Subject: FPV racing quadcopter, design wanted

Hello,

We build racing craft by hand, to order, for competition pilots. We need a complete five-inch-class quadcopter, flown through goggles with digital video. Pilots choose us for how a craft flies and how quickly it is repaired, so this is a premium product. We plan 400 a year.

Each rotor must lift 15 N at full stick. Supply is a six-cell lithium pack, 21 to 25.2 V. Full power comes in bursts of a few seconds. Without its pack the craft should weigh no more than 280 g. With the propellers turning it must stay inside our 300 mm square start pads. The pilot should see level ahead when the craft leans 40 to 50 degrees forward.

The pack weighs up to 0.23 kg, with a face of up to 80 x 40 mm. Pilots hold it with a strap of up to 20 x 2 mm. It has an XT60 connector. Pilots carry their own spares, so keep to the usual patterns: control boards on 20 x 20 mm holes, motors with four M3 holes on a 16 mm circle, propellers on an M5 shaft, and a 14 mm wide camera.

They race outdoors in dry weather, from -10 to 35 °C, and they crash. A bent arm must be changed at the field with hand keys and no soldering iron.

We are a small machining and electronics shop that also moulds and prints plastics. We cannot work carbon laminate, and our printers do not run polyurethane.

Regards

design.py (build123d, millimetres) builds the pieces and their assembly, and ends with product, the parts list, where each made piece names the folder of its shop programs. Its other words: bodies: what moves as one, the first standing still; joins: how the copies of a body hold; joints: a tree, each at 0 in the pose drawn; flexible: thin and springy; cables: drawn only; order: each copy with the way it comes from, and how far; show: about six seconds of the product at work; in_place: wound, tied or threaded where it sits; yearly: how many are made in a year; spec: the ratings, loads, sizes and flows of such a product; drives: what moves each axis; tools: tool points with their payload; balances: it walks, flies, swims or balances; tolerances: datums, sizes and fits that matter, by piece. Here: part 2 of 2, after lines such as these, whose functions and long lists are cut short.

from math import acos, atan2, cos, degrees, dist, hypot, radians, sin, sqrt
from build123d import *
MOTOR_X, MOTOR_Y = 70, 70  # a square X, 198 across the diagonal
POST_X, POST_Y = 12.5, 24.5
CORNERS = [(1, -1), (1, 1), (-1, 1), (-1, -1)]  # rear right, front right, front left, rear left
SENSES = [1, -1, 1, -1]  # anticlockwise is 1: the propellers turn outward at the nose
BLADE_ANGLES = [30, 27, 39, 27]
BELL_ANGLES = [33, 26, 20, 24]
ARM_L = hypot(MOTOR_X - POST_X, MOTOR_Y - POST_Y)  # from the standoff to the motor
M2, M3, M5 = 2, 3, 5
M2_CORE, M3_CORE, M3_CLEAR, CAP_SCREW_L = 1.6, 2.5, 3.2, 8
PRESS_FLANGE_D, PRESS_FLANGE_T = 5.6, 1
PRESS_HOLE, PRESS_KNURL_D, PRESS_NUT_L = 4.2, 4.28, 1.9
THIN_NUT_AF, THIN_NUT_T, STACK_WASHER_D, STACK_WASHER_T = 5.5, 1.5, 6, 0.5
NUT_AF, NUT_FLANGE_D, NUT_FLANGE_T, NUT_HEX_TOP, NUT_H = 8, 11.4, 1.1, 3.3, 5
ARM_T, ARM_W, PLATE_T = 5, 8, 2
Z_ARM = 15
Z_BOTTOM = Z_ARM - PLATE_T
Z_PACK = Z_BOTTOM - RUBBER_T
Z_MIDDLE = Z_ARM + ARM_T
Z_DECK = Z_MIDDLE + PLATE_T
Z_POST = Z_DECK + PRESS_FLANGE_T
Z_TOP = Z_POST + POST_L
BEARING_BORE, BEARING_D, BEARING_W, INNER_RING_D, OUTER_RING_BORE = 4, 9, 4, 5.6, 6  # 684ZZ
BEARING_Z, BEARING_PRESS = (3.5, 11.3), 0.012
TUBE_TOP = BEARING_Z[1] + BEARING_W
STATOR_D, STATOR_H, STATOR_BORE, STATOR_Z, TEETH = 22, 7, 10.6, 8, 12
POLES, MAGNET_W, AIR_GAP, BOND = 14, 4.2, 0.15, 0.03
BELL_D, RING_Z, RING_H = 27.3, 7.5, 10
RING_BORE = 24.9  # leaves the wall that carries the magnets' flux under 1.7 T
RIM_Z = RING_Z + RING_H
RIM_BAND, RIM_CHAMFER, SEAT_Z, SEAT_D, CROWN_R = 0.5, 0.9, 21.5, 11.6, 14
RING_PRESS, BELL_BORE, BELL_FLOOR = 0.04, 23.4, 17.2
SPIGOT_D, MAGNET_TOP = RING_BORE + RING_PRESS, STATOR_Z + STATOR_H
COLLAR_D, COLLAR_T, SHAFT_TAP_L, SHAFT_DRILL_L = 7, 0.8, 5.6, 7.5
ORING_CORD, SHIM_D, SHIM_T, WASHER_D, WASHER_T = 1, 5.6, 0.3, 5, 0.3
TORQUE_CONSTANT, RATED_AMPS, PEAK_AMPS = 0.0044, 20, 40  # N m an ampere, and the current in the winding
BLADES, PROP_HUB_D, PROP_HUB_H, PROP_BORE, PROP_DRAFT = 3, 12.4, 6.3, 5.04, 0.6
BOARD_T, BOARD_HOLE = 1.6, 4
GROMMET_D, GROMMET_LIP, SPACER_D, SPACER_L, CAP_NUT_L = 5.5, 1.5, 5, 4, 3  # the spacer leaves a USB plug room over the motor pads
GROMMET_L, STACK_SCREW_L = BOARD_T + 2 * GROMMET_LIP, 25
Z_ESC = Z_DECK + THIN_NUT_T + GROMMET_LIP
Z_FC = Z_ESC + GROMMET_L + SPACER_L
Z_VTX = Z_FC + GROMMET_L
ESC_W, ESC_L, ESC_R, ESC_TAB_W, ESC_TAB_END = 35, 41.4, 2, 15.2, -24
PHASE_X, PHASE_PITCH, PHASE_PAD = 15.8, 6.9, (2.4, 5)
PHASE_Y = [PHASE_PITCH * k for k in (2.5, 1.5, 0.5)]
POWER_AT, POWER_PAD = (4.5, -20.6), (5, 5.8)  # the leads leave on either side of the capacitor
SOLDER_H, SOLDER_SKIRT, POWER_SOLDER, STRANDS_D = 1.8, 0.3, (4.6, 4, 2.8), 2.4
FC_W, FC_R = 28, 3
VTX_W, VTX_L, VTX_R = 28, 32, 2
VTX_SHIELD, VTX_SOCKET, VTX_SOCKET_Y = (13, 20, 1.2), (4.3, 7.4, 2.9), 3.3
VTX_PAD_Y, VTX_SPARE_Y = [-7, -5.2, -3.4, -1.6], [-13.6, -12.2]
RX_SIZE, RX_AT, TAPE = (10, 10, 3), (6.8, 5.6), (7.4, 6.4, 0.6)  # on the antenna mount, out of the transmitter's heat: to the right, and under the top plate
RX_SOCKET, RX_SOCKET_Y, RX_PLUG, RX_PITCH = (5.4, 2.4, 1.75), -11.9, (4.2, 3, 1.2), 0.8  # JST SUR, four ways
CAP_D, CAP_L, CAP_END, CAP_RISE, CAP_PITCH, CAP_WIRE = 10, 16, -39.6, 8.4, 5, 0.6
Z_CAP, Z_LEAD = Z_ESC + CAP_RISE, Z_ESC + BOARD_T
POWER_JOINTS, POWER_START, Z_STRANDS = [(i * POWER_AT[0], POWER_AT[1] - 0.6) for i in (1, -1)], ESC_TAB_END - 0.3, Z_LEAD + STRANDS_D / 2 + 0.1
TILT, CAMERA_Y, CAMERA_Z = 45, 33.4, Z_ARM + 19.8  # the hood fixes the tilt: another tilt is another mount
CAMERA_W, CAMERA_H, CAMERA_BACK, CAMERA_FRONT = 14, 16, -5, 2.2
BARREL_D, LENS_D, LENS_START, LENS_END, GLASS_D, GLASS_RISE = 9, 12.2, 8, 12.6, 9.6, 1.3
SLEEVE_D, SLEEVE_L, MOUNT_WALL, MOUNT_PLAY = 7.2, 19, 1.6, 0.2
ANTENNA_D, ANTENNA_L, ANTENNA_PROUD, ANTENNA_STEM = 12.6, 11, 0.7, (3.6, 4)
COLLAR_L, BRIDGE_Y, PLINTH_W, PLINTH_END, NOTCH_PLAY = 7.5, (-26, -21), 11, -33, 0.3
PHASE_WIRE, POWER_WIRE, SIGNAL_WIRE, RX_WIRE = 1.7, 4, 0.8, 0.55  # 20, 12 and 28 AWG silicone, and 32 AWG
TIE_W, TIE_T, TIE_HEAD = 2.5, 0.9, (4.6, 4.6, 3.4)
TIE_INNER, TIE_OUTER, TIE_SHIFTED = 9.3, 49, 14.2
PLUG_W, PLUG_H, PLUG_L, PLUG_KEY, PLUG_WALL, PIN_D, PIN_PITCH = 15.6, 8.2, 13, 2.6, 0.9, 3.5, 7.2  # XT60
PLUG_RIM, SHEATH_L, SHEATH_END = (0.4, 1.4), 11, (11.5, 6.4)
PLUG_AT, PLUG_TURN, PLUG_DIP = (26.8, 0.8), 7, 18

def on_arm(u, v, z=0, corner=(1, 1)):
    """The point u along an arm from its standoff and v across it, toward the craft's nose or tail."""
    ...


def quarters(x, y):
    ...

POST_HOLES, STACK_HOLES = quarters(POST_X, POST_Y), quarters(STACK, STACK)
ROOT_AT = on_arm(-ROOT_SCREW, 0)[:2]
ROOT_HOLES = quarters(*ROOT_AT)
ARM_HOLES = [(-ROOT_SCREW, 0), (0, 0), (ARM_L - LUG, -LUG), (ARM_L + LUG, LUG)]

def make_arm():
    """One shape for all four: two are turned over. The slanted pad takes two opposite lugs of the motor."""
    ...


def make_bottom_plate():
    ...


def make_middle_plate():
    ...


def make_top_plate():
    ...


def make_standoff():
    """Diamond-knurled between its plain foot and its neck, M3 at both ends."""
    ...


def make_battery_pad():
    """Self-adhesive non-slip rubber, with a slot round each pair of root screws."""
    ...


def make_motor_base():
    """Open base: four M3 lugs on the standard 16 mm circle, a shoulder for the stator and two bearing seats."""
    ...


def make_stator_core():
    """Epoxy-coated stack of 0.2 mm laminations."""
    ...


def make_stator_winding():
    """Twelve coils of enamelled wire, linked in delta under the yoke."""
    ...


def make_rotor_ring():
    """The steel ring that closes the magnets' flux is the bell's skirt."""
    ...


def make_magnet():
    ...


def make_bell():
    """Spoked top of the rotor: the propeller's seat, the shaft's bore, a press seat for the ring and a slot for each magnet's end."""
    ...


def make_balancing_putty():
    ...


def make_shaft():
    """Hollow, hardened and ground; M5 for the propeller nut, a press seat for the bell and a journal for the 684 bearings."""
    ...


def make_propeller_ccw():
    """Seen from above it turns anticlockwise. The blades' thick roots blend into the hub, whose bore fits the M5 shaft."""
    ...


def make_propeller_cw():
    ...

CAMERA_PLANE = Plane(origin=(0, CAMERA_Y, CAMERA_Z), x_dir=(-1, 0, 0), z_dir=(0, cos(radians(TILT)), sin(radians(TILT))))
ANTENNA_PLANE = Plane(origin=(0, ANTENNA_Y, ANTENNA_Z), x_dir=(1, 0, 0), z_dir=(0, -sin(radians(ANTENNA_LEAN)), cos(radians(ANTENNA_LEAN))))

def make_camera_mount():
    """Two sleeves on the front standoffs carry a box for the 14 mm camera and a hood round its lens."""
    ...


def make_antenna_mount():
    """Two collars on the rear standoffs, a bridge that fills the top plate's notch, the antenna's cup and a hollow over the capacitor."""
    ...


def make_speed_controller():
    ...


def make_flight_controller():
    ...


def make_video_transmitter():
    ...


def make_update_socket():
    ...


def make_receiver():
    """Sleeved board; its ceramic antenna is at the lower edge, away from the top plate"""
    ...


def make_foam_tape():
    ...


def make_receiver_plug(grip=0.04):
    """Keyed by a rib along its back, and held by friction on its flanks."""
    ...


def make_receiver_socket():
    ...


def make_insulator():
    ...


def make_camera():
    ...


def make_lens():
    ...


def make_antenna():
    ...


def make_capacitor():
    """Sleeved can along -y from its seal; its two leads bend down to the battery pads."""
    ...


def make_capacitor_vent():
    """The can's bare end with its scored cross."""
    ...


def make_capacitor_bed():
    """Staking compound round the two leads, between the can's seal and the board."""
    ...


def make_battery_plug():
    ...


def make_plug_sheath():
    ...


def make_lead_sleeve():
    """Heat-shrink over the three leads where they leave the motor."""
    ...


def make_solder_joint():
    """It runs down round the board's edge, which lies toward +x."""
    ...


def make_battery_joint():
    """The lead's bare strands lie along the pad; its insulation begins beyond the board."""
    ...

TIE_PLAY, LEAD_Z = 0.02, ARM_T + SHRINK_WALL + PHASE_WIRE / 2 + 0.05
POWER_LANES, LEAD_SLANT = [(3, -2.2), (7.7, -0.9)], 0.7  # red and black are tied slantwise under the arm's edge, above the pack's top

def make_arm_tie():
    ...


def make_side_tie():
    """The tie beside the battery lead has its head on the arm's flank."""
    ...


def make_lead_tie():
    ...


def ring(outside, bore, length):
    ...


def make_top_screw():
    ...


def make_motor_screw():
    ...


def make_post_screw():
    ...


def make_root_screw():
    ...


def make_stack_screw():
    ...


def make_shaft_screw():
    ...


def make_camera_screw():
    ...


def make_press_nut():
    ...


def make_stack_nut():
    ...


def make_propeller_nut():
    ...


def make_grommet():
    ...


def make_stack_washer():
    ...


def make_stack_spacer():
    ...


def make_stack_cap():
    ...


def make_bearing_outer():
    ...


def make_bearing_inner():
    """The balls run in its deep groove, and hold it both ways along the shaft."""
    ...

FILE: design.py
def make_shim():
    return ring(SHIM_D, BEARING_BORE + 0.1, SHIM_T)


def make_shaft_washer():
    return ring(WASHER_D, 2.2, WASHER_T)


def make_o_ring():
    with BuildPart() as o_ring:
        Torus((BEARING_BORE + ORING_CORD) / 2, ORING_CORD / 2)
    return o_ring.part


# ---------------------------------------------------------------- Places
FLIP = Rot(X=180)
HEADINGS = [degrees(atan2(j * (MOTOR_Y - POST_Y), i * (MOTOR_X - POST_X))) for i, j in CORNERS]
ARM_AXES = [Location((x, y, Z_ARM), (0, 0, heading)) for (x, y), heading in zip(POST_HOLES, HEADINGS)]
ARM_PLACES = [axis if i * j > 0 else axis * Pos(Z=ARM_T) * FLIP for axis, (i, j) in zip(ARM_AXES, CORNERS)]
MOTORS = [axis * Pos(ARM_L, 0, ARM_T) for axis in ARM_AXES]
ROTORS = [Location((x, y, Z_MIDDLE), (0, 0, angle)) for (x, y), angle in zip(quarters(MOTOR_X, MOTOR_Y), BELL_ANGLES)]
PROPELLERS = [Location((x, y, Z_MIDDLE + SEAT_Z), (0, 0, angle)) for (x, y), angle in zip(quarters(MOTOR_X, MOTOR_Y), BLADE_ANGLES)]
TIE_PLACES = [axis * Pos(u) * Rot(Z=0 if i * j > 0 else 180) for axis, (i, j) in zip(ARM_AXES, CORNERS) for u in (TIE_OUTER, TIE_INNER, TIE_SHIFTED)]
Z_PLUG = PLUG_L * sin(radians(PLUG_DIP)) + PLUG_H / 2 * cos(radians(PLUG_DIP))
PLUG = Location(on_arm(*PLUG_AT, Z_PLUG, CORNERS[0]), (0, 0, HEADINGS[0] + PLUG_TURN)) * Rot(Y=PLUG_DIP) * FLIP
BRIDGE_FACE = Pos(0, BRIDGE_Y[1], Z_TOP) * Rot(X=-90)
RX_PLACE = BRIDGE_FACE * Pos(*RX_AT, TAPE[2])
RX_SOCKET_PLACE = Pos(0, RX_SOCKET_Y, Z_FC + BOARD_T + RX_SOCKET[2] / 2)
RX_PLUG_PLACE = RX_SOCKET_PLACE * Pos(0, RX_SOCKET[1] / 4)

if __name__ == "__main__":
    arm, standoff, press_nut, grommet = make_arm(), make_standoff(), make_press_nut(), make_grommet()
    top_screw, motor_screw, post_screw, root_screw = make_top_screw(), make_motor_screw(), make_post_screw(), make_root_screw()
    stack_screw, stack_nut, stack_spacer, stack_cap = make_stack_screw(), make_stack_nut(), make_stack_spacer(), make_stack_cap()
    base, core, winding, outer, inner = make_motor_base(), make_stator_core(), make_stator_winding(), make_bearing_outer(), make_bearing_inner()
    bell, rotor_ring, magnet, shaft, o_ring, shim = make_bell(), make_rotor_ring(), make_magnet(), make_shaft(), make_o_ring(), make_shim()
    shaft_washer, shaft_screw, camera_screw = make_shaft_washer(), make_shaft_screw(), make_camera_screw()
    ccw, cw, propeller_nut = make_propeller_ccw(), make_propeller_cw(), make_propeller_nut()
    arm_tie, lead_sleeve, solder_joint = make_arm_tie(), make_lead_sleeve(), make_solder_joint()
    battery_joint, stack_washer, insulator, putty = make_battery_joint(), make_stack_washer(), make_insulator(), make_balancing_putty()
    assembly = Compound(children=[
        Pos(Z=Z_MIDDLE) * make_middle_plate(),  # Middle plate-1
        Pos(Z=Z_BOTTOM) * make_bottom_plate(),  # Bottom plate-1
        Pos(Z=Z_PACK) * make_battery_pad(),  # Battery pad-1
        Pos(Z=Z_TOP) * make_top_plate(),  # Top plate-1
        *[place * arm for place in ARM_PLACES],  # Arm
        *[Pos(x, y, Z_DECK) * press_nut for x, y in POST_HOLES + ROOT_HOLES],  # Press nut
        *[Pos(0, j * ROOT_AT[1], Z_POST) * insulator for j in (-1, 1)],  # Insulator
        *[Pos(x, y, Z_BOTTOM) * FLIP * post_screw for x, y in POST_HOLES],  # Post screw
        *[Pos(x, y, Z_BOTTOM) * FLIP * root_screw for x, y in ROOT_HOLES],  # Root screw
        *[Pos(x, y, Z_POST) * standoff for x, y in POST_HOLES],  # Standoff
        *[Pos(x, y, Z_TOP + PLATE_T) * top_screw for x, y in POST_HOLES],  # Top screw
        *[place * base for place in MOTORS],  # Motor base
        *[Pos(*on_arm(u, v, Z_ARM, corner)) * FLIP * motor_screw for corner in CORNERS for u, v in ARM_HOLES[2:]],  # Motor screw
        *[place * Pos(Z=STATOR_Z) * core for place in MOTORS],  # Stator core
        *[place * Pos(Z=STATOR_Z) * winding for place in MOTORS],  # Stator winding
        *[place * Pos(Z=z) * outer for place in MOTORS for z in BEARING_Z],  # Bearing outer
        *[place * Pos(Z=z) * inner for place in ROTORS for z in BEARING_Z],  # Bearing inner
        *[place * bell for place in ROTORS],  # Bell
        *[place * Pos(Z=RING_Z) * rotor_ring for place in ROTORS],  # Rotor ring
        *[place * Pos(Z=STATOR_Z) * Rot(Z=k * 360 / POLES) * magnet for place in ROTORS for k in range(POLES)],  # Magnet
        *[place * Pos(Z=BELL_FLOOR) * putty for place in ROTORS],  # Balancing putty
        *[place * shaft for place in ROTORS],  # Shaft
        *[place * Pos(Z=(TUBE_TOP + SHIM_T + BELL_FLOOR - COLLAR_T) / 2) * o_ring for place in ROTORS],  # O-ring
        *[place * Pos(Z=TUBE_TOP) * shim for place in ROTORS],  # Shim
        *[place * Pos(Z=BEARING_Z[0] - WASHER_T) * shaft_washer for place in ROTORS],  # Shaft washer
        *[place * Pos(Z=BEARING_Z[0] - WASHER_T) * FLIP * shaft_screw for place in ROTORS],  # Shaft screw
        *[place * ccw for place in PROPELLERS[0::2]],  # Propeller CCW
        *[place * cw for place in PROPELLERS[1::2]],  # Propeller CW
        *[place * Pos(Z=PROP_HUB_H) * propeller_nut for place in PROPELLERS],  # Propeller nut
        *[Pos(x, y, Z_MIDDLE - STACK_WASHER_T) * stack_washer for x, y in STACK_HOLES],  # Stack washer
        *[Pos(x, y, Z_MIDDLE - STACK_WASHER_T) * FLIP * stack_screw for x, y in STACK_HOLES],  # Stack screw
        *[Pos(x, y, Z_DECK) * stack_nut for x, y in STACK_HOLES],  # Stack nut
        *[Pos(x, y, z) * grommet for z in (Z_ESC, Z_FC, Z_VTX) for x, y in STACK_HOLES],  # Grommet
        *[Pos(x, y, Z_ESC + BOARD_T + GROMMET_LIP) * stack_spacer for x, y in STACK_HOLES],  # Stack spacer
        *[Pos(x, y, Z_VTX + BOARD_T + GROMMET_LIP) * stack_cap for x, y in STACK_HOLES],  # Stack cap
        Pos(Z=Z_ESC) * make_speed_controller(),  # Speed controller-1
        Pos(Z=Z_FC) * make_flight_controller(),  # Flight controller-1
        Pos(Z=Z_VTX) * make_video_transmitter(),  # Video transmitter-1
        Pos(VTX_W / 2, VTX_SOCKET_Y, Z_VTX + BOARD_T) * make_update_socket(),  # Update socket-1
        BRIDGE_FACE * Pos(RX_AT[0] - 1, COLLAR_L / 2) * make_foam_tape(),  # Foam tape-1
        RX_PLACE * make_receiver(),  # Receiver-1
        RX_SOCKET_PLACE * make_receiver_socket(),  # Receiver socket-1
        RX_PLUG_PLACE * make_receiver_plug(),  # Receiver plug-1
        *[Pos(i * PHASE_X, j * y, Z_LEAD) * Rot(Z=90 - 90 * i) * solder_joint for i, j in CORNERS for y in PHASE_Y],  # Solder joint
        *[Pos(x, y, Z_LEAD) * battery_joint for x, y in POWER_JOINTS],  # Battery joint
        Pos(Z=Z_LEAD) * make_capacitor_bed(),  # Capacitor bed-1
        Pos(0, CAP_END + CAP_L, Z_CAP) * make_capacitor(),  # Capacitor-1
        Pos(0, CAP_END + 0.4, Z_CAP) * Rot(X=90) * make_capacitor_vent(),  # Capacitor vent-1
        Pos() * make_camera_mount(),  # Camera mount-1
        CAMERA_PLANE.location * make_camera(),  # Camera-1
        CAMERA_PLANE.location * Pos(Z=LENS_END - 0.6) * make_lens(),  # Lens-1
        *[Pos(i * (CAMERA_W / 2 + MOUNT_WALL), CAMERA_Y, CAMERA_Z) * Rot(Y=90 * i) * camera_screw for i in (1, -1)],  # Camera screw
        Pos() * make_antenna_mount(),  # Antenna mount-1
        ANTENNA_PLANE.location * make_antenna(),  # Antenna-1
        PLUG * make_battery_plug(),  # Battery plug-1
        PLUG * make_plug_sheath(),  # Plug sheath-1
        *[axis * Pos(Z=ARM_T) * lead_sleeve for axis in ARM_AXES],  # Lead sleeve
        *[TIE_PLACES[k] * arm_tie for k in (0, 3, 6, 9, 4, 7, 10)],  # Arm tie
        TIE_PLACES[2] * make_side_tie(),  # Side tie-1
        TIE_PLACES[1] * make_lead_tie(),  # Lead tie-1
    ])


# ---------------------------------------------------------------- Wiring
def wire(d, colour, points):
    return {"d": d, "finish": f"{colour} rubber", "through": [["frame", list(point)] for point in points]}


def phase_lead(corner, k):
    """From the winding along the arm, round the inside of the standoff and over the board to pad k. Heights are from the arm's top."""
    lane, run = (k - 1) * (PHASE_WIRE + 0.05), LEAD_Z - ARM_T
    along = [(ARM_L - 7.9, 6.7), (ARM_L - 10, 3.8), (58, 1.7), (52, run), (TIE_OUTER - 2, run), (40, run), (30, run), (20, run), (TIE_SHIFTED, run)]
    along.append((TIE_INNER, run + TIE_T * (corner == CORNERS[0])))
    rest = (FRONT_WAYS if corner[1] > 0 else REAR_WAYS)[k] + [(PHASE_X, PHASE_Y[k], Z_ESC + BOARD_T + SOLDER_H / 2 - Z_MIDDLE)]
    return wire(PHASE_WIRE, "black", [on_arm(u, lane, Z_MIDDLE + z, corner) for u, z in along] + [(corner[0] * x, corner[1] * y, Z_MIDDLE + z) for x, y, z in rest])


FRONT_WAYS = [[(14, 28, 3.1), (10.2, 28.5, 3.1), (6, 26.3, 4.1), (5.3, 21.7, 7.2), (9.7, 18.5, 9.3), (13.4, 18, 8.8)],
              [(14.3, 29.5, 2), (9.3, 30.1, 2.8), (5.1, 27.6, 5), (5.5, 22.2, 9.4), (9, 17.2, 10.7), (12.8, 13.3, 9.3)],
              [(12.6, 31.1, 1), (8.2, 31.8, 2.8), (4.2, 28.8, 6.5), (5.2, 22.2, 11.4), (5.9, 15.8, 10.6), (6.3, 8.6, 9.5), (13.1, 4.6, 8.9)]]
REAR_WAYS = [[(14.8, 27.9, 3.3), (11, 27.7, 5), (8.5, 25.6, 6.9), (8.3, 22, 8.7), (10.6, 19.1, 9.4), (13.5, 17.7, 8.8)],
             [(13.8, 29.5, 3.1), (10.5, 29.4, 5.3), (8, 27, 8.2), (7.6, 21.9, 10.3), (9.4, 17.2, 10.5), (12.7, 13.1, 9.2)],
             [(12.6, 31.4, 3.3), (9.6, 30.8, 6.3), (7.4, 27.7, 10), (6.1, 22.1, 11.6), (5, 15.6, 10.9), (6.6, 8.7, 10), (13.1, 4.6, 8.9)]]
POWER_WAYS = [[(4.4, -27.2, Z_ESC + 1.2), (4.9, -29.8, Z_ARM + 6), (7.4, -31.8, Z_ARM + 1.2), (11.9, -32.6, Z_ARM - 1.5)],  # a millimetre clear of the plates' edges
              [(-4.4, -27.2, Z_ESC + 1.2), (-2.8, -31.4, Z_ARM + 6.4), (1.6, -35.4, Z_ARM + 3), (7.5, -36.9, Z_ARM + 1.2)]]
RX_LOOP = [(-4, -17), (-6.4, -18.6), (-4, -20)]
VTX_FEED_AT = [(FC_W / 2 - 1.3, y) for y in (1, -1)]  # the flight controller's pads: 5 V and ground above, serial lines below
VTX_SERIAL_AT = [(FC_W / 2 - 1.3, y) for y in (-4, -2)]
LINK_X = [k - 3.5 for k in range(8)]  # JST SH, eight ways at 1 mm
LINK_Z = (Z_LEAD + 1, Z_FC - 1)  # the two sockets' mouths
LINK_R = (LINK_Z[1] - LINK_Z[0]) / 2
RED, YELLOW, WHITE = "#c42a34", "#e3c030", "#e8e8e4"


def power_lead(k, colour):
    side, (v, z) = 1 - 2 * k, POWER_LANES[k]
    inside = [tuple((PLUG * Pos(x, -side * y)).position) for x, y in ((-SHEATH_L, 2.2), (0, 2.6))]
    return wire(POWER_WIRE, colour, [(side * POWER_AT[0], POWER_START, Z_STRANDS), *POWER_WAYS[k], on_arm(TIE_INNER, v, Z_ARM + z, CORNERS[0]), *inside])


def receiver_lead(k):
    """From the plug in a loop to the receiver's inner edge: long enough to be plugged in while the mount is held over its standoffs"""
    lane, plug, edge = (k - 1.5) * RX_PITCH, (RX_PLUG_PLACE * Pos(0, -RX_PLUG[1])).position, (RX_PLACE * Pos(-RX_SIZE[0] / 2, RX_SIZE[1] / 2 - 2, RX_SIZE[2] / 2)).position
    return wire(RX_WIRE, "black", [(lane, plug.Y, plug.Z), (lane - 0.5, plug.Y - 1.6, plug.Z + 0.8 * lane), *[(x, y, edge.Z + lane) for x, y in [*RX_LOOP, (edge.X, edge.Y)]]])


# Rail VBAT: the 6S pack, 21 to 25.2 V, through the XT60 and two 12 AWG leads to the speed controller and its 470 uF; 38 A at rated torque, 160 A at most, for seconds.
# Rails 10 V, 0.2 A and 3.3 V, 50 mA: made on the speed controller for its four gate drivers and four processors.
# Motors: each has its own three-phase bridge of 1.8 milliohm switches on the speed controller and three 20 AWG leads. No brakes or encoders.
# Current limit: each motor's processor reads the shunts' signal and its own motor's speed, and cuts the duty to hold 40 A in the winding: 70 % at full stick in still air.
# Pack's current: after 5 s above 60 A, the plug's rating, the flight controller lowers the four motor signals until 60 A is left.
# Rail 5 V, 1.2 A: stepped down on the flight controller; it feeds the receiver (JST SUR plug), the video transmitter and the 3.3 V, 0.3 A rail of processor and gyro.
# The eight-way link (JST SH plugs) carries VBAT, ground, current sense, telemetry and the four motor signals. The camera is fed through its own cable.
# Stop: the arming switch or loss of signal, through the receiver's serial line; pulling the XT60 isolates the craft.
CABLES = [
    *[phase_lead(corner, k) for corner in CORNERS for k in range(3)],
    power_lead(0, RED),
    power_lead(1, "black"),
    *[wire(0.6, colour, [(x, ESC_L / 2 - 1, LINK_Z[0]), *[(x, ESC_L / 2 + 0.8 + LINK_R * sin(radians(turn)), LINK_Z[0] + LINK_R * (1 - cos(radians(turn)))) for turn in range(0, 181, 45)],
                         (x, ESC_L / 2 - 3, LINK_Z[1]), (x, FC_W / 2 - 1, LINK_Z[1])])
      for x, colour in zip(LINK_X, [RED, "black", *["#4a4d55"] * 6])],
    *[wire(SIGNAL_WIRE, colour, [(VTX_W / 2 - 0.5, y, Z_VTX - 0.2), (VTX_W / 2 + out, y + 1.4, Z_VTX - 1.5), (VTX_W / 2 + out - 0.2, pad[1] - 1.8, Z_FC + BOARD_T + 0.9), (*pad, Z_FC + BOARD_T + 0.4)])
      for y, pad, out, colour in zip(VTX_PAD_Y, VTX_FEED_AT, (1.7, 1), [RED, "black"])],
    *[wire(SIGNAL_WIRE, colour, [(VTX_W / 2 - 0.2, y, Z_VTX + 0.1), (VTX_W / 2 + 2.4, y + 1.4, Z_VTX - 0.8), (VTX_W / 2 + 3.4, y + 1.4, Z_FC + 1.4), (VTX_W / 2 + 1.6, pad[1] + 0.3, Z_FC - 0.9), (*pad, Z_FC - 0.4)])
      for y, pad, colour in zip(VTX_PAD_Y[2:], VTX_SERIAL_AT, [YELLOW, WHITE])],
    *[receiver_lead(k) for k in range(4)],
    wire(1.2, "black", [tuple(CAMERA_PLANE.from_local_coords((0, 5, CAMERA_BACK))), (0, 23.3, Z_FC + 1.4), (0, 20.6, Z_VTX - 1), (0, 18, Z_VTX + BOARD_T - 0.1), (0, VTX_L / 2 - 1, Z_VTX + BOARD_T + 0.7)]),
    wire(1.1, "black", [tuple(ANTENNA_PLANE.from_local_coords((0, 0, -ANTENNA_L - depth))) for depth in (ANTENNA_STEM[1], 8, 11)]
         + [(0, -VTX_L / 2 - 0.6, Z_VTX + BOARD_T + 0.8), (0, 2.5 - VTX_L / 2, Z_VTX + BOARD_T + 1.5)]),
]


def copies(name, *numbers):
    return [f"{name}-{n}" for n in numbers]


def thread(d, pitch, start, end, male=False):
    return {"male": male, "d": d, "pitch": pitch, "from": list(start), "to": list(end)}


def put(names, way, travel):
    return {"put": names, "from": list(way), "travel": travel}


def magnets(n):
    return copies("Magnet", *range(POLES * (n - 1) + 1, POLES * n + 1))


def propeller(n):
    return f"Propeller {'CCW' if SENSES[n - 1] > 0 else 'CW'}-{(n + 1) // 2}"


def rotor_copies(n):
    own = [f"{name}-{n}" for name in ("Bell", "Rotor ring", "Balancing putty", "Shaft", "O-ring", "Shim", "Shaft washer", "Shaft screw", "Propeller nut")]
    return [*own, *magnets(n), *copies("Bearing inner", 2 * n - 1, 2 * n), propeller(n)]


def motor_steps(n):
    """The bell and then the whole motor are built aside."""
    bell = [put([f"{name}-{n}"], BELOW, travel) for name, travel in (("Shaft", 30), ("Rotor ring", 10))] + [put(magnets(n), BELOW, 12)]
    bell += [{"put": [f"Balancing putty-{n}"], "in_place": "poured"}]  # on the balancer, to grade G6.3: 0.03 g mm
    bell += [put([f"{name}-{n}"], BELOW, 16) for name in ("O-ring", "Shim")]
    motor = [put([f"Bearing outer-{k}", f"Bearing inner-{k}"], way, 12) for k, way in ((2 * n - 1, BELOW), (2 * n, ABOVE))]
    motor += [put([f"Stator core-{n}", f"Stator winding-{n}"], ABOVE, 12), put([f"@bell {n}"], ABOVE, 20)]
    motor += [put([f"{name}-{n}"], BELOW, 12) for name in ("Shaft washer", "Shaft screw")]
    return [{"group": f"bell {n}", "steps": [{"put": [f"Bell-{n}"]}, *bell]}, {"group": f"motor {n}", "steps": [{"put": [f"Motor base-{n}"]}, *motor]}]


FOUR, ABOVE, BELOW, AHEAD, BEHIND = range(1, 5), (0, 0, 1), (0, 0, -1), (0, 1, 0), (0, -1, 0)
ROTOR_NAMES = ["rear right", "front right", "front left", "rear left"]
FRAME = {"material": "aluminium 7075-T6", "finish": "#202227 anodised"}
PRINTED = {"material": "PA12", "finish": "#1b1d22 plastic"}
PURPLE, PLUM, TIE = "#7a35a8 anodised", "#8a2f8c anodised", {"material": "pa66", "finish": "#7a3fc0 plastic", "flexible": True}
STATOR, CAMERA = "wound motor stator 2207, 12 teeth, 2160 KV, 25.2 V 40 A, three 20 AWG leads", "digital FPV camera 14 mm, 90 fps, 3.3 V 0.5 W, with brass M2 inserts"
VTX, XT60 = "digital video transmitter 5.8 GHz 200 mW, 20 x 20, 4 to 12 V 4 W", "battery plug XT60H male with sheath, 60 A"
CAPACITOR, TIE_NAME = "low-ESR electrolytic capacitor 470 uF 35 V, 10 x 16", "cable tie 2.5 x 100, nylon, 80 N"
CAP_SCREW = {"bought": "hexalobular socket cap screw ISO 14579 M3 x 8, T10, with nylon locking patch", "material": "steel", "finish": PLUM, "grams": 0.9,
             "threads": [thread(M3, 0.5, (0, 0, 0), (0, 0, -CAP_SCREW_L), male=True)]}

product = {
    "name": "FPV racing quadcopter",
    "yearly": 400,
    "pieces": {
        "Arm": {"folder": "arm", **FRAME},
        "Bottom plate": {"folder": "bottom_plate", **FRAME},
        "Middle plate": {"folder": "middle_plate", **FRAME},
        "Top plate": {"folder": "top_plate", **FRAME},
        "Battery pad": {"folder": "battery_pad", "material": "rubber", "finish": "black rubber"},
        "Standoff": {"folder": "standoff", "material": "aluminium 6061-T6", "finish": PLUM},
        "Motor base": {"folder": "motor_base", "material": "aluminium 7075-T6", "finish": PURPLE},
        "Bell": {"folder": "bell", "material": "aluminium 7075-T6", "finish": PURPLE},
        "Rotor ring": {"folder": "rotor_ring", "material": "mild steel S235", "finish": "#5c2168 paint"},
        "Shaft": {"folder": "shaft", "material": "stainless steel 420", "finish": "stainless steel"},
        "Propeller CCW": {"folder": "propeller_ccw", "material": "PC", "finish": "#77777c plastic"},
        "Propeller CW": {"folder": "propeller_cw", "material": "PC", "finish": "#77777c plastic"},
        "Camera mount": {"folder": "camera_mount", **PRINTED},
        "Antenna mount": {"folder": "antenna_mount", **PRINTED},
        "Speed controller": {"folder": "speed_controller", "material": "FR4", "finish": "black plastic"},
        "Flight controller": {"folder": "flight_controller", "material": "FR4", "finish": "black plastic"},
        "Stator core": {"bought": STATOR, "material": "silicon steel", "finish": "#27352c paint", "grams": 8.4},
        "Stator winding": {"bought": STATOR, "material": "copper", "finish": "copper", "grams": 6},
        "Magnet": {"bought": "neodymium arc magnet N52SH, 7 x 4.2 x 1.27", "material": "neodymium", "finish": "nickel", "grams": 0.28},
        "Balancing putty": {"bought": "epoxy resin putty for balancing", "material": "epoxy resin", "finish": "#2a2d33 plastic", "grams": 0.01},
        "Bearing outer": {"bought": "BEARING 684"},
        "Bearing inner": {"bought": "BEARING 684"},
        "O-ring": {"bought": "ORING 4x1"},
        "Shim": {"bought": "brass shim washer 4.1 x 5.6 x 0.3", "material": "brass", "finish": "brass", "grams": 0.03},
        "Shaft washer": {"bought": "ISO7089 M2"},
        "Shaft screw": {"bought": "ISO4762 M2x5"},
        "Propeller nut": {"bought": "flanged nylon-insert lock nut M5, low, aluminium", "material": "aluminium 7075", "finish": PURPLE, "grams": 0.6,
                          "threads": [thread(M5, 0.8, (0, 0, 0), (0, 0, NUT_H))]},
        "Motor screw": CAP_SCREW,
        "Top screw": CAP_SCREW,
        "Post screw": {"bought": "button head screw ISO 7380 M3 x 16, with nylon locking patch", "material": "steel", "finish": "blackened steel", "grams": 1.08,
                       "threads": [thread(M3, 0.5, (0, 0, 0), (0, 0, -16), male=True)]},
        "Root screw": {"bought": "button head screw ISO 7380 M3 x 10, with nylon locking patch", "material": "steel", "finish": "blackened steel", "grams": 0.75,
                       "threads": [thread(M3, 0.5, (0, 0, 0), (0, 0, -10), male=True)]},
        "Stack screw": {"bought": "low-head socket cap screw DIN 7984 M3 x 25, fully threaded", "material": "steel", "finish": "blackened steel", "grams": 1.4,
                        "threads": [thread(M3, 0.5, (0, 0, 0), (0, 0, -STACK_SCREW_L), male=True)]},

        "Camera screw": {"bought": "ISO10642 M2x4", "finish": "blackened steel"},
        "Stack nut": {"bought": "ISO4035 M3", "finish": "blackened steel"},
        "Press nut": {"bought": "knurled press nut M3 with flange, for a 4.2 hole", "material": "steel", "finish": "zinc steel", "grams": 0.25,
                      "threads": [thread(M3, 0.5, (0, 0, PRESS_FLANGE_T), (0, 0, -PRESS_NUT_L))]},
        "Grommet": {"bought": "silicone damping grommet M3 for a 4 mm hole", "material": "silicone", "finish": "#2a2d33 rubber", "grams": 0.07},
        "Stack spacer": {"bought": "nylon spacer 3.2 x 5 x 4", "material": "PA6", "finish": "black plastic", "grams": 0.05},
        "Stack washer": {"bought": "small washer DIN 433, 3.2 x 6 x 0.5", "material": "steel", "finish": "blackened steel", "grams": 0.08},
        "Stack cap": {"bought": "round knurled aluminium nut M3, 5 x 3", "material": "aluminium 6061", "finish": "#2a2d33 anodised", "grams": 0.11,
                      "threads": [thread(M3, 0.5, (0, 0, 0), (0, 0, CAP_NUT_L))]},
        "Video transmitter": {"bought": VTX, "material": "FR4", "finish": "#3b3d38 plastic", "grams": 5.5},
        "Update socket": {"bought": VTX, "material": "PA6", "finish": "#e2d8c3 plastic", "grams": 0.1},
        "Receiver": {"bought": "ExpressLRS receiver 2.4 GHz with ceramic antenna, sleeved, 5 V 0.1 A", "material": "FR4", "finish": "black plastic", "grams": 0.8},
        "Receiver socket": {"bought": "socket JST SM04B-SURS-TF, four ways at 0.8", "material": "PA6", "finish": "black plastic", "grams": 0.03},
        "Receiver plug": {"bought": "plug JST 04SUR-32S, four ways at 0.8", "material": "PA6", "finish": "black plastic", "grams": 0.02},
        "Foam tape": {"bought": "double-sided foam tape 0.6 mm", "material": "foam", "finish": "dark grey plastic", "grams": 0.03},
        "Insulator": {"bought": "self-adhesive glass-cloth insulating tape 9 x 0.25", "material": "fabric", "finish": "black plastic", "grams": 0.05},
        "Camera": {"bought": CAMERA, "material": "ABS", "finish": "black plastic", "grams": 4.8,
                   "threads": [thread(M2, 0.4, (i * CAMERA_W / 2, 0, 0), (i * (CAMERA_W / 2 - 3.2), 0, 0)) for i in (1, -1)]},
        "Lens": {"bought": CAMERA, "material": "glass", "finish": "#1c2c3c plastic", "grams": 0.2},
        "Antenna": {"bought": "stubby circular-polarised antenna 5.8 GHz with U.FL feed", "material": "ABS", "finish": "#d8213f plastic", "grams": 1.8},
        "Capacitor": {"bought": CAPACITOR, "material": "aluminium", "finish": "#14161c plastic", "grams": 2.2},
        "Capacitor vent": {"bought": CAPACITOR, "material": "aluminium", "finish": "aluminium", "grams": 0.05},
        "Capacitor bed": {"bought": "epoxy resin for potting and staking, tough grade", "material": "epoxy resin", "finish": "black plastic", "grams": 0.25},
        "Battery plug": {"bought": XT60, "material": "PA6", "finish": "#f0a818 plastic", "grams": 3.6},
        "Plug sheath": {"bought": XT60, "material": "PA6", "finish": "#3a3e46 plastic", "grams": 0.7},
        "Solder joint": {"bought": "solder SAC305", "material": "tin", "finish": "tin", "grams": 0.15},
        "Battery joint": {"bought": "solder SAC305", "material": "tin", "finish": "tin", "grams": 0.3},
        "Lead sleeve": {"bought": "heat-shrink sleeve 6.4 mm", "material": "HDPE", "finish": "#1b1d22 plastic", "grams": 0.1, "flexible": True},
        "Arm tie": {"bought": TIE_NAME, "grams": 0.15, **TIE},
        "Side tie": {"bought": TIE_NAME, "grams": 0.15, **TIE},
        "Lead tie": {"bought": TIE_NAME, "grams": 0.17, **TIE},
    },
    "bodies": {"frame": ["Middle plate-1"], **{f"{name} rotor": rotor_copies(n) for n, name in zip(FOUR, ROTOR_NAMES)}},
    "joins": [
        *[[nut, "Middle plate-1", "press"] for nut in copies("Press nut", *range(1, 9))],
        *[[f"Stator core-{n}", f"Motor base-{n}", "glue"] for n in FOUR],  # stator and magnets: epoxy for 150 C
        *[[outer, f"Motor base-{n}", "press"] for n in FOUR for outer in copies("Bearing outer", 2 * n - 1, 2 * n)],
        *[[f"Shaft-{n}", f"Bell-{n}", "press"] for n in FOUR],
        *[[f"Rotor ring-{n}", f"Bell-{n}", join] for n in FOUR for join in ("press", "glue")],  # pressed home wet with retaining compound for 150 C, on bare faces
        *[[f"Balancing putty-{n}", f"Bell-{n}", "glue"] for n in FOUR],
        *[[magnet, f"Rotor ring-{n}", "glue"] for n in FOUR for magnet in magnets(n)],
        *[[f"Shaft screw-{n}", f"Shaft-{n}", "glue"] for n in FOUR],  # medium threadlocker, as on every screw and nut in metal but the patched screws and the propellers' lock nuts
        *[[joint, "Speed controller-1", "solder"] for joint in [*copies("Solder joint", *range(1, 13)), *copies("Battery joint", 1, 2), "Capacitor-1"]],
        ["Receiver socket-1", "Flight controller-1", "solder"],
        ["Receiver plug-1", "Receiver socket-1", "press"],
        ["Foam tape-1", "Antenna mount-1", "glue"],
        ["Receiver-1", "Foam tape-1", "glue"],
        ["Battery pad-1", "Bottom plate-1", "glue"],
        *[[f"Insulator-{n}", f"Press nut-{k}", "glue"] for n, k in ((1, 5), (2, 6), (2, 7), (1, 8))],
        *[["Capacitor bed-1", other, "glue"] for other in ("Capacitor-1", "Speed controller-1")],
        *[["Camera mount-1", post, "press"] for post in copies("Standoff", 2, 3)],  # each mount slides on, and the antenna in, with 15 to 45 N
        *[["Antenna mount-1", other, "press"] for other in [*copies("Standoff", 1, 4), "Antenna-1"]],
        *[[f"Arm tie-{k}", f"Arm-{n}", "tie"] for k, n in enumerate((1, 2, 3, 4, 2, 3, 4), 1)],
        ["Side tie-1", "Arm-1", "tie"],
        ["Lead tie-1", "Arm-1", "tie"],
    ],
    # The aluminium spigot stays tight in the steel ring in frost and at full speed.
    "tolerances": {"Bell": {"features": [{"at": [SPIGOT_D / 2, 0, (MAGNET_TOP + RIM_Z) / 2], "size": "js7"}]},
                   "Rotor ring": {"features": [{"at": [RING_BORE / 2, 0, RING_H / 2], "size": "JS7"}]}},
    "joints": [{"name": name, "type": "hinge", "on": "frame", "moves": f"{name} rotor", "at": [x, y, Z_MIDDLE + STATOR_Z], "axis": [0, 0, 1]}
               for name, (x, y) in zip(ROTOR_NAMES, quarters(MOTOR_X, MOTOR_Y))],
    # The peak current lifts 15 N at 27,000 rpm in still air; in fast flight the propeller unloads, and reaches 33,000 rpm.
    "drives": [{"joint": name, "by": [f"Stator core-{n}", f"Rotor ring-{n}"], "rated": TORQUE_CONSTANT * RATED_AMPS, "peak": TORQUE_CONSTANT * PEAK_AMPS, "speed": 33000 * 6, "brake": False}
               for n, name in zip(FOUR, ROTOR_NAMES)],
    # The load is the pilot's pack. Its strap, 20 x 2 at most, lies across the bottom plate, where the stack screws' low heads leave 2.5.
    "tools": [{"on": "Battery pad-1", "at": [0, 0, Z_PACK], "payload_kg": 0.23}],
    "balances": True,
    "cables": CABLES,
    "order": [
        *[step for n in FOUR for step in motor_steps(n)],
        {"group": "speed controller", "steps": [{"put": ["Speed controller-1"]}, put(copies("Battery joint", 1, 2), ABOVE, 5),  # melted in place
                                                put(["Capacitor-1", "Capacitor vent-1"], ABOVE, 15), {"put": ["Capacitor bed-1"], "in_place": "poured"},
                                                put(copies("Grommet", *FOUR), ABOVE, 8)]},
        # The transmitter's four leads are soldered to the flight controller here, while both its faces are open.
        {"group": "flight controller", "steps": [{"put": ["Flight controller-1"]}, put(["Receiver socket-1"], ABOVE, 5), put(copies("Grommet", 5, 6, 7, 8), ABOVE, 8)]},
        {"group": "transmitter", "steps": [{"put": ["Video transmitter-1", "Update socket-1"]}, put(copies("Grommet", 9, 10, 11, 12), ABOVE, 8)]},
        {"group": "nose", "steps": [{"put": ["Camera mount-1"]}, put(["Camera-1", "Lens-1"], -CAMERA_PLANE.z_dir, 30), put(["Camera screw-1"], (1, 0, 0), 10), put(["Camera screw-2"], (-1, 0, 0), 10)]},
        {"group": "tail", "steps": [{"put": ["Antenna mount-1"]}, put(["Antenna-1"], ANTENNA_PLANE.z_dir, 20), put(["Foam tape-1"], AHEAD, 5), put(["Receiver-1"], AHEAD, 5)]},
        {"put": ["Middle plate-1"]},
        put(copies("Press nut", *range(1, 9)), ABOVE, 5),
        put(copies("Stack washer", *FOUR), BELOW, 5),
        put(copies("Stack screw", *FOUR), BELOW, 30),
        put(copies("Stack nut", *FOUR), ABOVE, 25),
        *[put(copies("Arm", *pair), BELOW, 10) for pair in ((1, 3), (2, 4))],
        put(["Bottom plate-1"], BELOW, 10),
        put(copies("Root screw", *FOUR) + copies("Post screw", *FOUR), BELOW, 20),
        put(copies("Insulator", 1, 2), ABOVE, 5),
        put(copies("Standoff", *FOUR), ABOVE, 25),
        *[put([f"@motor {n}"], ABOVE, 20) for n in FOUR],
        put(copies("Motor screw", *range(1, 9)), BELOW, 12),
        {"put": copies("Lead sleeve", *FOUR), "in_place": "threaded"},  # slid over the leads and shrunk
        put(["@speed controller"], ABOVE, 30),
        put(copies("Solder joint", *range(1, 13)), ABOVE, 5),  # melted in place
        put(copies("Stack spacer", *FOUR), ABOVE, 25),
        put(["@flight controller"], ABOVE, 25),
        put(["Receiver plug-1"], BEHIND, 3),  # it comes with the tail, on the receiver's lead
        put(["@tail"], ABOVE, 20),
        put(["@transmitter"], ABOVE, 20),  # its edge pads stand open at the side: the four leads are trimmed and soldered there, and the antenna's feed clicks on from above
        put(copies("Stack cap", *FOUR), ABOVE, 10),
        put(["@nose"], ABOVE, 30),
        put(["Top plate-1"], ABOVE, 25),
        put(copies("Top screw", *FOUR), ABOVE, 12),
        put(["Battery plug-1", "Plug sheath-1"], (PLUG * Pos(1)).position - PLUG.position, 20),  # it comes with the speed controller, on its leads, and is laid in place here
        {"put": [*copies("Arm tie", *range(1, 8)), "Side tie-1", "Lead tie-1"], "in_place": "tied"},
        put(["Battery pad-1"], BELOW, 5),
        put([propeller(n) for n in FOUR], ABOVE, 20),
        put(copies("Propeller nut", *FOUR), ABOVE, 10),
    ],
    "show": [{"move": {name: sense * turns * 360 for name, sense in zip(ROTOR_NAMES, SENSES)}, "seconds": seconds, "steady": True} for turns, seconds in ((1, 1.5), (5, 2), (14, 2.5))],
    "spec": {"grams": 280, "volts": 25.2, "mates": [["Flight controller-1", "holes 20"], ["Motor base-1", "PCD 16"]],
             "loads": [{"on": f"Propeller nut-{n}", "newtons": 15, "way": [0, 0, 1]} for n in FOUR]},
}
